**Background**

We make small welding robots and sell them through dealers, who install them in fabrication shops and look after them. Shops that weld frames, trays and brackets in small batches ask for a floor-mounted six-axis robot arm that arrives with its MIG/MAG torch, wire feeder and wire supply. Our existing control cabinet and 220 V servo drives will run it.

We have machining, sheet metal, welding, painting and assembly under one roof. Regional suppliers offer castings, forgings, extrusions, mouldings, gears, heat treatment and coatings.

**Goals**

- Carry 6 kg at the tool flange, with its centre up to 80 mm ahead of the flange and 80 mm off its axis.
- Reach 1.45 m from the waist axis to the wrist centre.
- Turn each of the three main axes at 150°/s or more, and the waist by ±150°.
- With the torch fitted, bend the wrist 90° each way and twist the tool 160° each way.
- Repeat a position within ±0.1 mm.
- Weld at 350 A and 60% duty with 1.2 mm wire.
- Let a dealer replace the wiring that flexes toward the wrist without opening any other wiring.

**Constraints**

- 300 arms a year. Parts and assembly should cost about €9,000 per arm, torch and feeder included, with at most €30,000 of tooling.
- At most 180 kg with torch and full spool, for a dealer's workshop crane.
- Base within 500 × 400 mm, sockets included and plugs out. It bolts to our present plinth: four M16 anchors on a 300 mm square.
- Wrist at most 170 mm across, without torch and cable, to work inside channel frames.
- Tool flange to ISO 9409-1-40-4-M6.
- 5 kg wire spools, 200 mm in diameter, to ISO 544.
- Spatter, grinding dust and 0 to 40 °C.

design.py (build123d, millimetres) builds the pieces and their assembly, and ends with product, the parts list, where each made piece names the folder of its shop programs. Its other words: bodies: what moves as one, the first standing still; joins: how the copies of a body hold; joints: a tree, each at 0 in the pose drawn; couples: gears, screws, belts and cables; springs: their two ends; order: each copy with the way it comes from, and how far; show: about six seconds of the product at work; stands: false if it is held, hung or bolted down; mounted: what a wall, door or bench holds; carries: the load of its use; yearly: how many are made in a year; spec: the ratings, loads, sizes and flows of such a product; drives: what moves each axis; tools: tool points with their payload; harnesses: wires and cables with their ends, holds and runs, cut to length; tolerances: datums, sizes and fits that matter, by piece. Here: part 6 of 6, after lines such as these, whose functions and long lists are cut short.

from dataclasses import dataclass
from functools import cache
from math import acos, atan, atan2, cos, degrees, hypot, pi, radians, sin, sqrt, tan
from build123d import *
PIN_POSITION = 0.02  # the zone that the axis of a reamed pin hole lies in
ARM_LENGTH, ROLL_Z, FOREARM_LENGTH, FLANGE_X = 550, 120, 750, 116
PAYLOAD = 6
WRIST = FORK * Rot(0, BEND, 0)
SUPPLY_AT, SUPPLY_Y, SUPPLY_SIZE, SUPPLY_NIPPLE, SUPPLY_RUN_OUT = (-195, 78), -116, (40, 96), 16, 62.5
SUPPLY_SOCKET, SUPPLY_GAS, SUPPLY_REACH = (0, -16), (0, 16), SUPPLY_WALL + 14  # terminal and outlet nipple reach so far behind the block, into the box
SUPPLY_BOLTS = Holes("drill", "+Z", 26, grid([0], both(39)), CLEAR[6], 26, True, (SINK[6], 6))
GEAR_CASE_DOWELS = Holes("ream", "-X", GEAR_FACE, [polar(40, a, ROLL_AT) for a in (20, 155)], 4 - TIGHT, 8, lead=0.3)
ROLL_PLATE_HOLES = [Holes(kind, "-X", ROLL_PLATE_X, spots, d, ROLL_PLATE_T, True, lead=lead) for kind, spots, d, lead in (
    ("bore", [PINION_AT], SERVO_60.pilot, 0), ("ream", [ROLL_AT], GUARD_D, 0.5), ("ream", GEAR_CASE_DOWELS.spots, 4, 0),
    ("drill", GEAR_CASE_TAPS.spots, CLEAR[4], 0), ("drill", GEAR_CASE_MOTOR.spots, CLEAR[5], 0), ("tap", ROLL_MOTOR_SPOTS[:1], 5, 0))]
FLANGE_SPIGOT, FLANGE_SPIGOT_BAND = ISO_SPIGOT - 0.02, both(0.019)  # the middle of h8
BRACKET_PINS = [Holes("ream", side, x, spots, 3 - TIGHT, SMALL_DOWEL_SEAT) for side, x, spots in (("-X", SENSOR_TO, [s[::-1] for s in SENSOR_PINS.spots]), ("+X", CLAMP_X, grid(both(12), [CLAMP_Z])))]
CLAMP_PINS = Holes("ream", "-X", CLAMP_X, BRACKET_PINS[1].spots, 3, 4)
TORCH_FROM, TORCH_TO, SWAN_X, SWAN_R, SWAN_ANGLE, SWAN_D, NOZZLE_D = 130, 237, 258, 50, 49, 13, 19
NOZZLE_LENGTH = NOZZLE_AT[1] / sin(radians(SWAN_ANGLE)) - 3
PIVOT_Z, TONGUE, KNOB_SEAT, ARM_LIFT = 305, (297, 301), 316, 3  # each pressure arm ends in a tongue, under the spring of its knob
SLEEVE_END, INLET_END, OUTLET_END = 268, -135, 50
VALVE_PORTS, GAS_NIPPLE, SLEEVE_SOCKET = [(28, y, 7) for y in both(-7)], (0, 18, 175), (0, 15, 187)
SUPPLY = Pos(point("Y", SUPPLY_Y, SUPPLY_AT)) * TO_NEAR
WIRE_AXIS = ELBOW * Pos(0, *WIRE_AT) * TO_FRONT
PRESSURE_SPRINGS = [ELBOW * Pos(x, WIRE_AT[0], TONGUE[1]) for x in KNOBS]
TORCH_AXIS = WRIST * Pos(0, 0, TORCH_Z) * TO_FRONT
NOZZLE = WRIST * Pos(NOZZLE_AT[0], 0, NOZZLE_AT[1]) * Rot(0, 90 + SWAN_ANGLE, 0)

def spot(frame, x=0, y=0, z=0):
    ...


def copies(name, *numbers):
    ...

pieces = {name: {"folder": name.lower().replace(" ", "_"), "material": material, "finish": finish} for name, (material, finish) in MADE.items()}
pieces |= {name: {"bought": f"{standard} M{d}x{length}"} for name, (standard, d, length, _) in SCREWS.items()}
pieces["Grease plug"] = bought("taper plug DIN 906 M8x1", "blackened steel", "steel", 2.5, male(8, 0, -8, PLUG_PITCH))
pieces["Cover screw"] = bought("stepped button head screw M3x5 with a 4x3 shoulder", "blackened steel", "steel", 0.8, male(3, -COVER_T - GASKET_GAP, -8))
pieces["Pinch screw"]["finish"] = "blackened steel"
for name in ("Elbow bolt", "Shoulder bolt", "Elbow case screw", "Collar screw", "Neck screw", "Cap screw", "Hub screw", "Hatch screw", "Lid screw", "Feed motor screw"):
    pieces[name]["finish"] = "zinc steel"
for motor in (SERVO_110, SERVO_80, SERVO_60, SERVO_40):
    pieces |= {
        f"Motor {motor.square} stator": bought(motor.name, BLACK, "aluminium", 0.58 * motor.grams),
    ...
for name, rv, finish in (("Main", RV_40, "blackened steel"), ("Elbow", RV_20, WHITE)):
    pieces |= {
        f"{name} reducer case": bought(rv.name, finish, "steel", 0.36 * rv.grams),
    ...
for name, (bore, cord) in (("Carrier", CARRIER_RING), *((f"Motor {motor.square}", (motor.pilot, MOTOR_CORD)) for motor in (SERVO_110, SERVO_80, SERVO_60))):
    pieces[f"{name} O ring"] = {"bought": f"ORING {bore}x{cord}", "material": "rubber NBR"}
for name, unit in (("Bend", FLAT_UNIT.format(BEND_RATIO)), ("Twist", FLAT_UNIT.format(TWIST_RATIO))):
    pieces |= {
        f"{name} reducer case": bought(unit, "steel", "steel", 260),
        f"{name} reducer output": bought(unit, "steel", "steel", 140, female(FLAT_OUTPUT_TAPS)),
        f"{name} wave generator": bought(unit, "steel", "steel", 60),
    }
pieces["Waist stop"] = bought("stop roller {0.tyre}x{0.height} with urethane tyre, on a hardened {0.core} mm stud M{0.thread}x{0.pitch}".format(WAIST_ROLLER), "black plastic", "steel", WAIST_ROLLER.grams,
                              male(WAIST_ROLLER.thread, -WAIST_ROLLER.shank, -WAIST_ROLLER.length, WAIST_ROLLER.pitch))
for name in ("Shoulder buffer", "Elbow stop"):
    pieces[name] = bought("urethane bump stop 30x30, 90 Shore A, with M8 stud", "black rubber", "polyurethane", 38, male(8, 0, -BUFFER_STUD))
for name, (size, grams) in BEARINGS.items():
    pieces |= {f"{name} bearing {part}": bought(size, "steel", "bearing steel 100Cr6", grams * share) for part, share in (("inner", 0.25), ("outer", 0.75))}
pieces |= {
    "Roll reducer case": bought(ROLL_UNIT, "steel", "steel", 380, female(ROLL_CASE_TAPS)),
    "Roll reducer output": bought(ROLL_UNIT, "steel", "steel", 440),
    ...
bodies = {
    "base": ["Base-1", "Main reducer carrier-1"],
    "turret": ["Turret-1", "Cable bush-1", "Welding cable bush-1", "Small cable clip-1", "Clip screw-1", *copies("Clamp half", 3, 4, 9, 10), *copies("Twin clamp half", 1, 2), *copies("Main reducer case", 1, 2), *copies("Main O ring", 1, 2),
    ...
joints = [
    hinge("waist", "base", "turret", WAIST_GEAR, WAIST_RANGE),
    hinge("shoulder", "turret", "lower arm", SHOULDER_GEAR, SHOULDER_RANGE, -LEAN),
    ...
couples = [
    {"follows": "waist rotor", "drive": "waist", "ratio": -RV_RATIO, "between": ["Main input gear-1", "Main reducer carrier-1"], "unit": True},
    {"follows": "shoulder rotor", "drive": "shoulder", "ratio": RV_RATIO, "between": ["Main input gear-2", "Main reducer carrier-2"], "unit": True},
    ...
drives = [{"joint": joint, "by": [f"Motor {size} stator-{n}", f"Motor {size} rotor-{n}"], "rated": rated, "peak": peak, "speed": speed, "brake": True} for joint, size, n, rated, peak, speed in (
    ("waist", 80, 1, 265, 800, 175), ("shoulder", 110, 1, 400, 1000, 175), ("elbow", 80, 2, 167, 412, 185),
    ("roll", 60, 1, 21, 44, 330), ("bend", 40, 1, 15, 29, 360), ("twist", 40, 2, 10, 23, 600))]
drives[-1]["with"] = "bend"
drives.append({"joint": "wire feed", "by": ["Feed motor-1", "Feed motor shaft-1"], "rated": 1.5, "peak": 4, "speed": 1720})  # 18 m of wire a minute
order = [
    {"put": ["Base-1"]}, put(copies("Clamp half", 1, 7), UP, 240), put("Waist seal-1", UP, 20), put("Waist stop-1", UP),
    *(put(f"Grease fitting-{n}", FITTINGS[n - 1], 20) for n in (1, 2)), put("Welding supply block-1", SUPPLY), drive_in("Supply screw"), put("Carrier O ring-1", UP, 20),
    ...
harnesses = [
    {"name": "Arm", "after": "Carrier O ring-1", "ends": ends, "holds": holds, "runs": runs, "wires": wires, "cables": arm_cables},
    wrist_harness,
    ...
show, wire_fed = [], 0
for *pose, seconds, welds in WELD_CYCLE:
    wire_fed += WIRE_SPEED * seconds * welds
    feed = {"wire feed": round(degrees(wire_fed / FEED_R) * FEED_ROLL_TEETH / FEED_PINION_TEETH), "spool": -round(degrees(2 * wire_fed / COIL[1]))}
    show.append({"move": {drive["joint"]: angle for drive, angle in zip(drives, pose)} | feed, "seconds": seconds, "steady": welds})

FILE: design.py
product = {
    "name": "Six-axis arc welding robot",
    "yearly": 300,
    "pieces": pieces,
    "bodies": bodies,
    "joins": [[a, b, "press"] for a, b in (
        ("Guard tube-1", "Roll motor plate-1"), ("Plate dowel-1", "Elbow housing-1"), ("Plate diamond pin-1", "Elbow housing-1"), ("Neck dowel-1", "Forearm tube-1"), ("Flange diamond pin-1", "Sensor adapter-1"),
        ("Roll seal-1", "Roll collar-1"), ("Wheel seal-1", "Roll wheel-1"), ("Cross seal-1", "Trunnion-1"), ("Waist seal-1", "Base-1"), ("Cable bush-1", "Turret-1"), ("Welding cable bush-1", "Turret-1"), ("Guard bush-1", "Guard tube-1"),
        *((f"Small dowel-{n}", "Wrist fork-1" if n < 3 else "Torch bracket-1") for n in range(1, 5)), *((pin, "Torch bracket-1") for pin in copies("Small diamond pin", 1, 2)))]
    # The bearings are set in a retaining compound that can be pulled apart; it lets each find its line with the reducer that it steadies
    + [[a, b, "glue"] for a, b in (
        ("Roll bearing inner-1", "Forearm tube-1"), ("Roll bearing outer-1", "Roll collar-1"), ("Bend bearing outer-1", "Wrist fork-1"), ("Twist bearing outer-1", "Wrist body-1"),
        ("Twist bearing inner-1", "Twist shaft-1"), ("Cross bearing outer-1", "Trunnion-1"), ("Cross bearing outer-2", "Trunnion-1"))]
    + [["Torch body-1", "Torch clamp-1", "clamp"], ["Torch connector-1", "Feed plate-1", "clamp"]],
    "joints": joints,
    "couples": couples,
    "drives": drives,
    "springs": [{"copy": f"Pressure spring-{n}", "from": ["elbow", spot(foot, z=KNOB_SEAT - TONGUE[1])], "to": [f"pressure arm {n}", spot(foot)]} for n, foot in enumerate(PRESSURE_SPRINGS, 1)],
    "tools": [{"on": "Tool flange-1", "at": spot(WRIST, FLANGE_X), "payload_kg": PAYLOAD}],
    "carries": [{"on": ["Tool flange-1"], "newtons": round(9.81 * PAYLOAD)}],
    "order": order,
    "harnesses": harnesses,
    "show": show,
    # The pins' holes set the roll gears' centres and the torch's aim
    "tolerances": {name: {"features": [{"at": spot(seat), "d": pins.d, "position": PIN_POSITION} for pins in patterns for seat in pins.places(-pins.depth / 2)]} for name, patterns in (
        ("Elbow housing", [GEAR_CASE_DOWELS]), ("Roll motor plate", [ROLL_PLATE_HOLES[2]]), ("Torch bracket", BRACKET_PINS), ("Torch clamp", [CLAMP_PINS]))}
    | {"Tool flange": {"features": [{"at": [FLANGE_SPIGOT / 2, 0, FLANGE_X - 3], "size": list(FLANGE_SPIGOT_BAND)}]}},
    "stands": False,
    "mounted": ["Base-1"],
    "spec": {"grams": 157000, "volts": 220, "mates": [["Tool flange-1", "PCD 40"], ["Base-1", "holes 300"]],
             "flows": [{"of": "argon", "bar": 0.5, "in": start, "out": finish, "bore": 2} for start, finish in (
                 (spot(SUPPLY, *SUPPLY_GAS, SUPPLY_BOLTS.level + SUPPLY_NIPPLE - 2), spot(SUPPLY, *SUPPLY_GAS, 2 - SUPPLY_REACH)),
                 (spot(WIRE_AXIS, 0, GAS_NIPPLE[1] - 2, GAS_NIPPLE[2]), spot(WIRE_AXIS, z=SLEEVE_END - 2)),
                 (spot(TORCH_AXIS, z=TORCH_FROM + 2), spot(NOZZLE, 5.5, 0, NOZZLE_LENGTH - 3)))]},
}
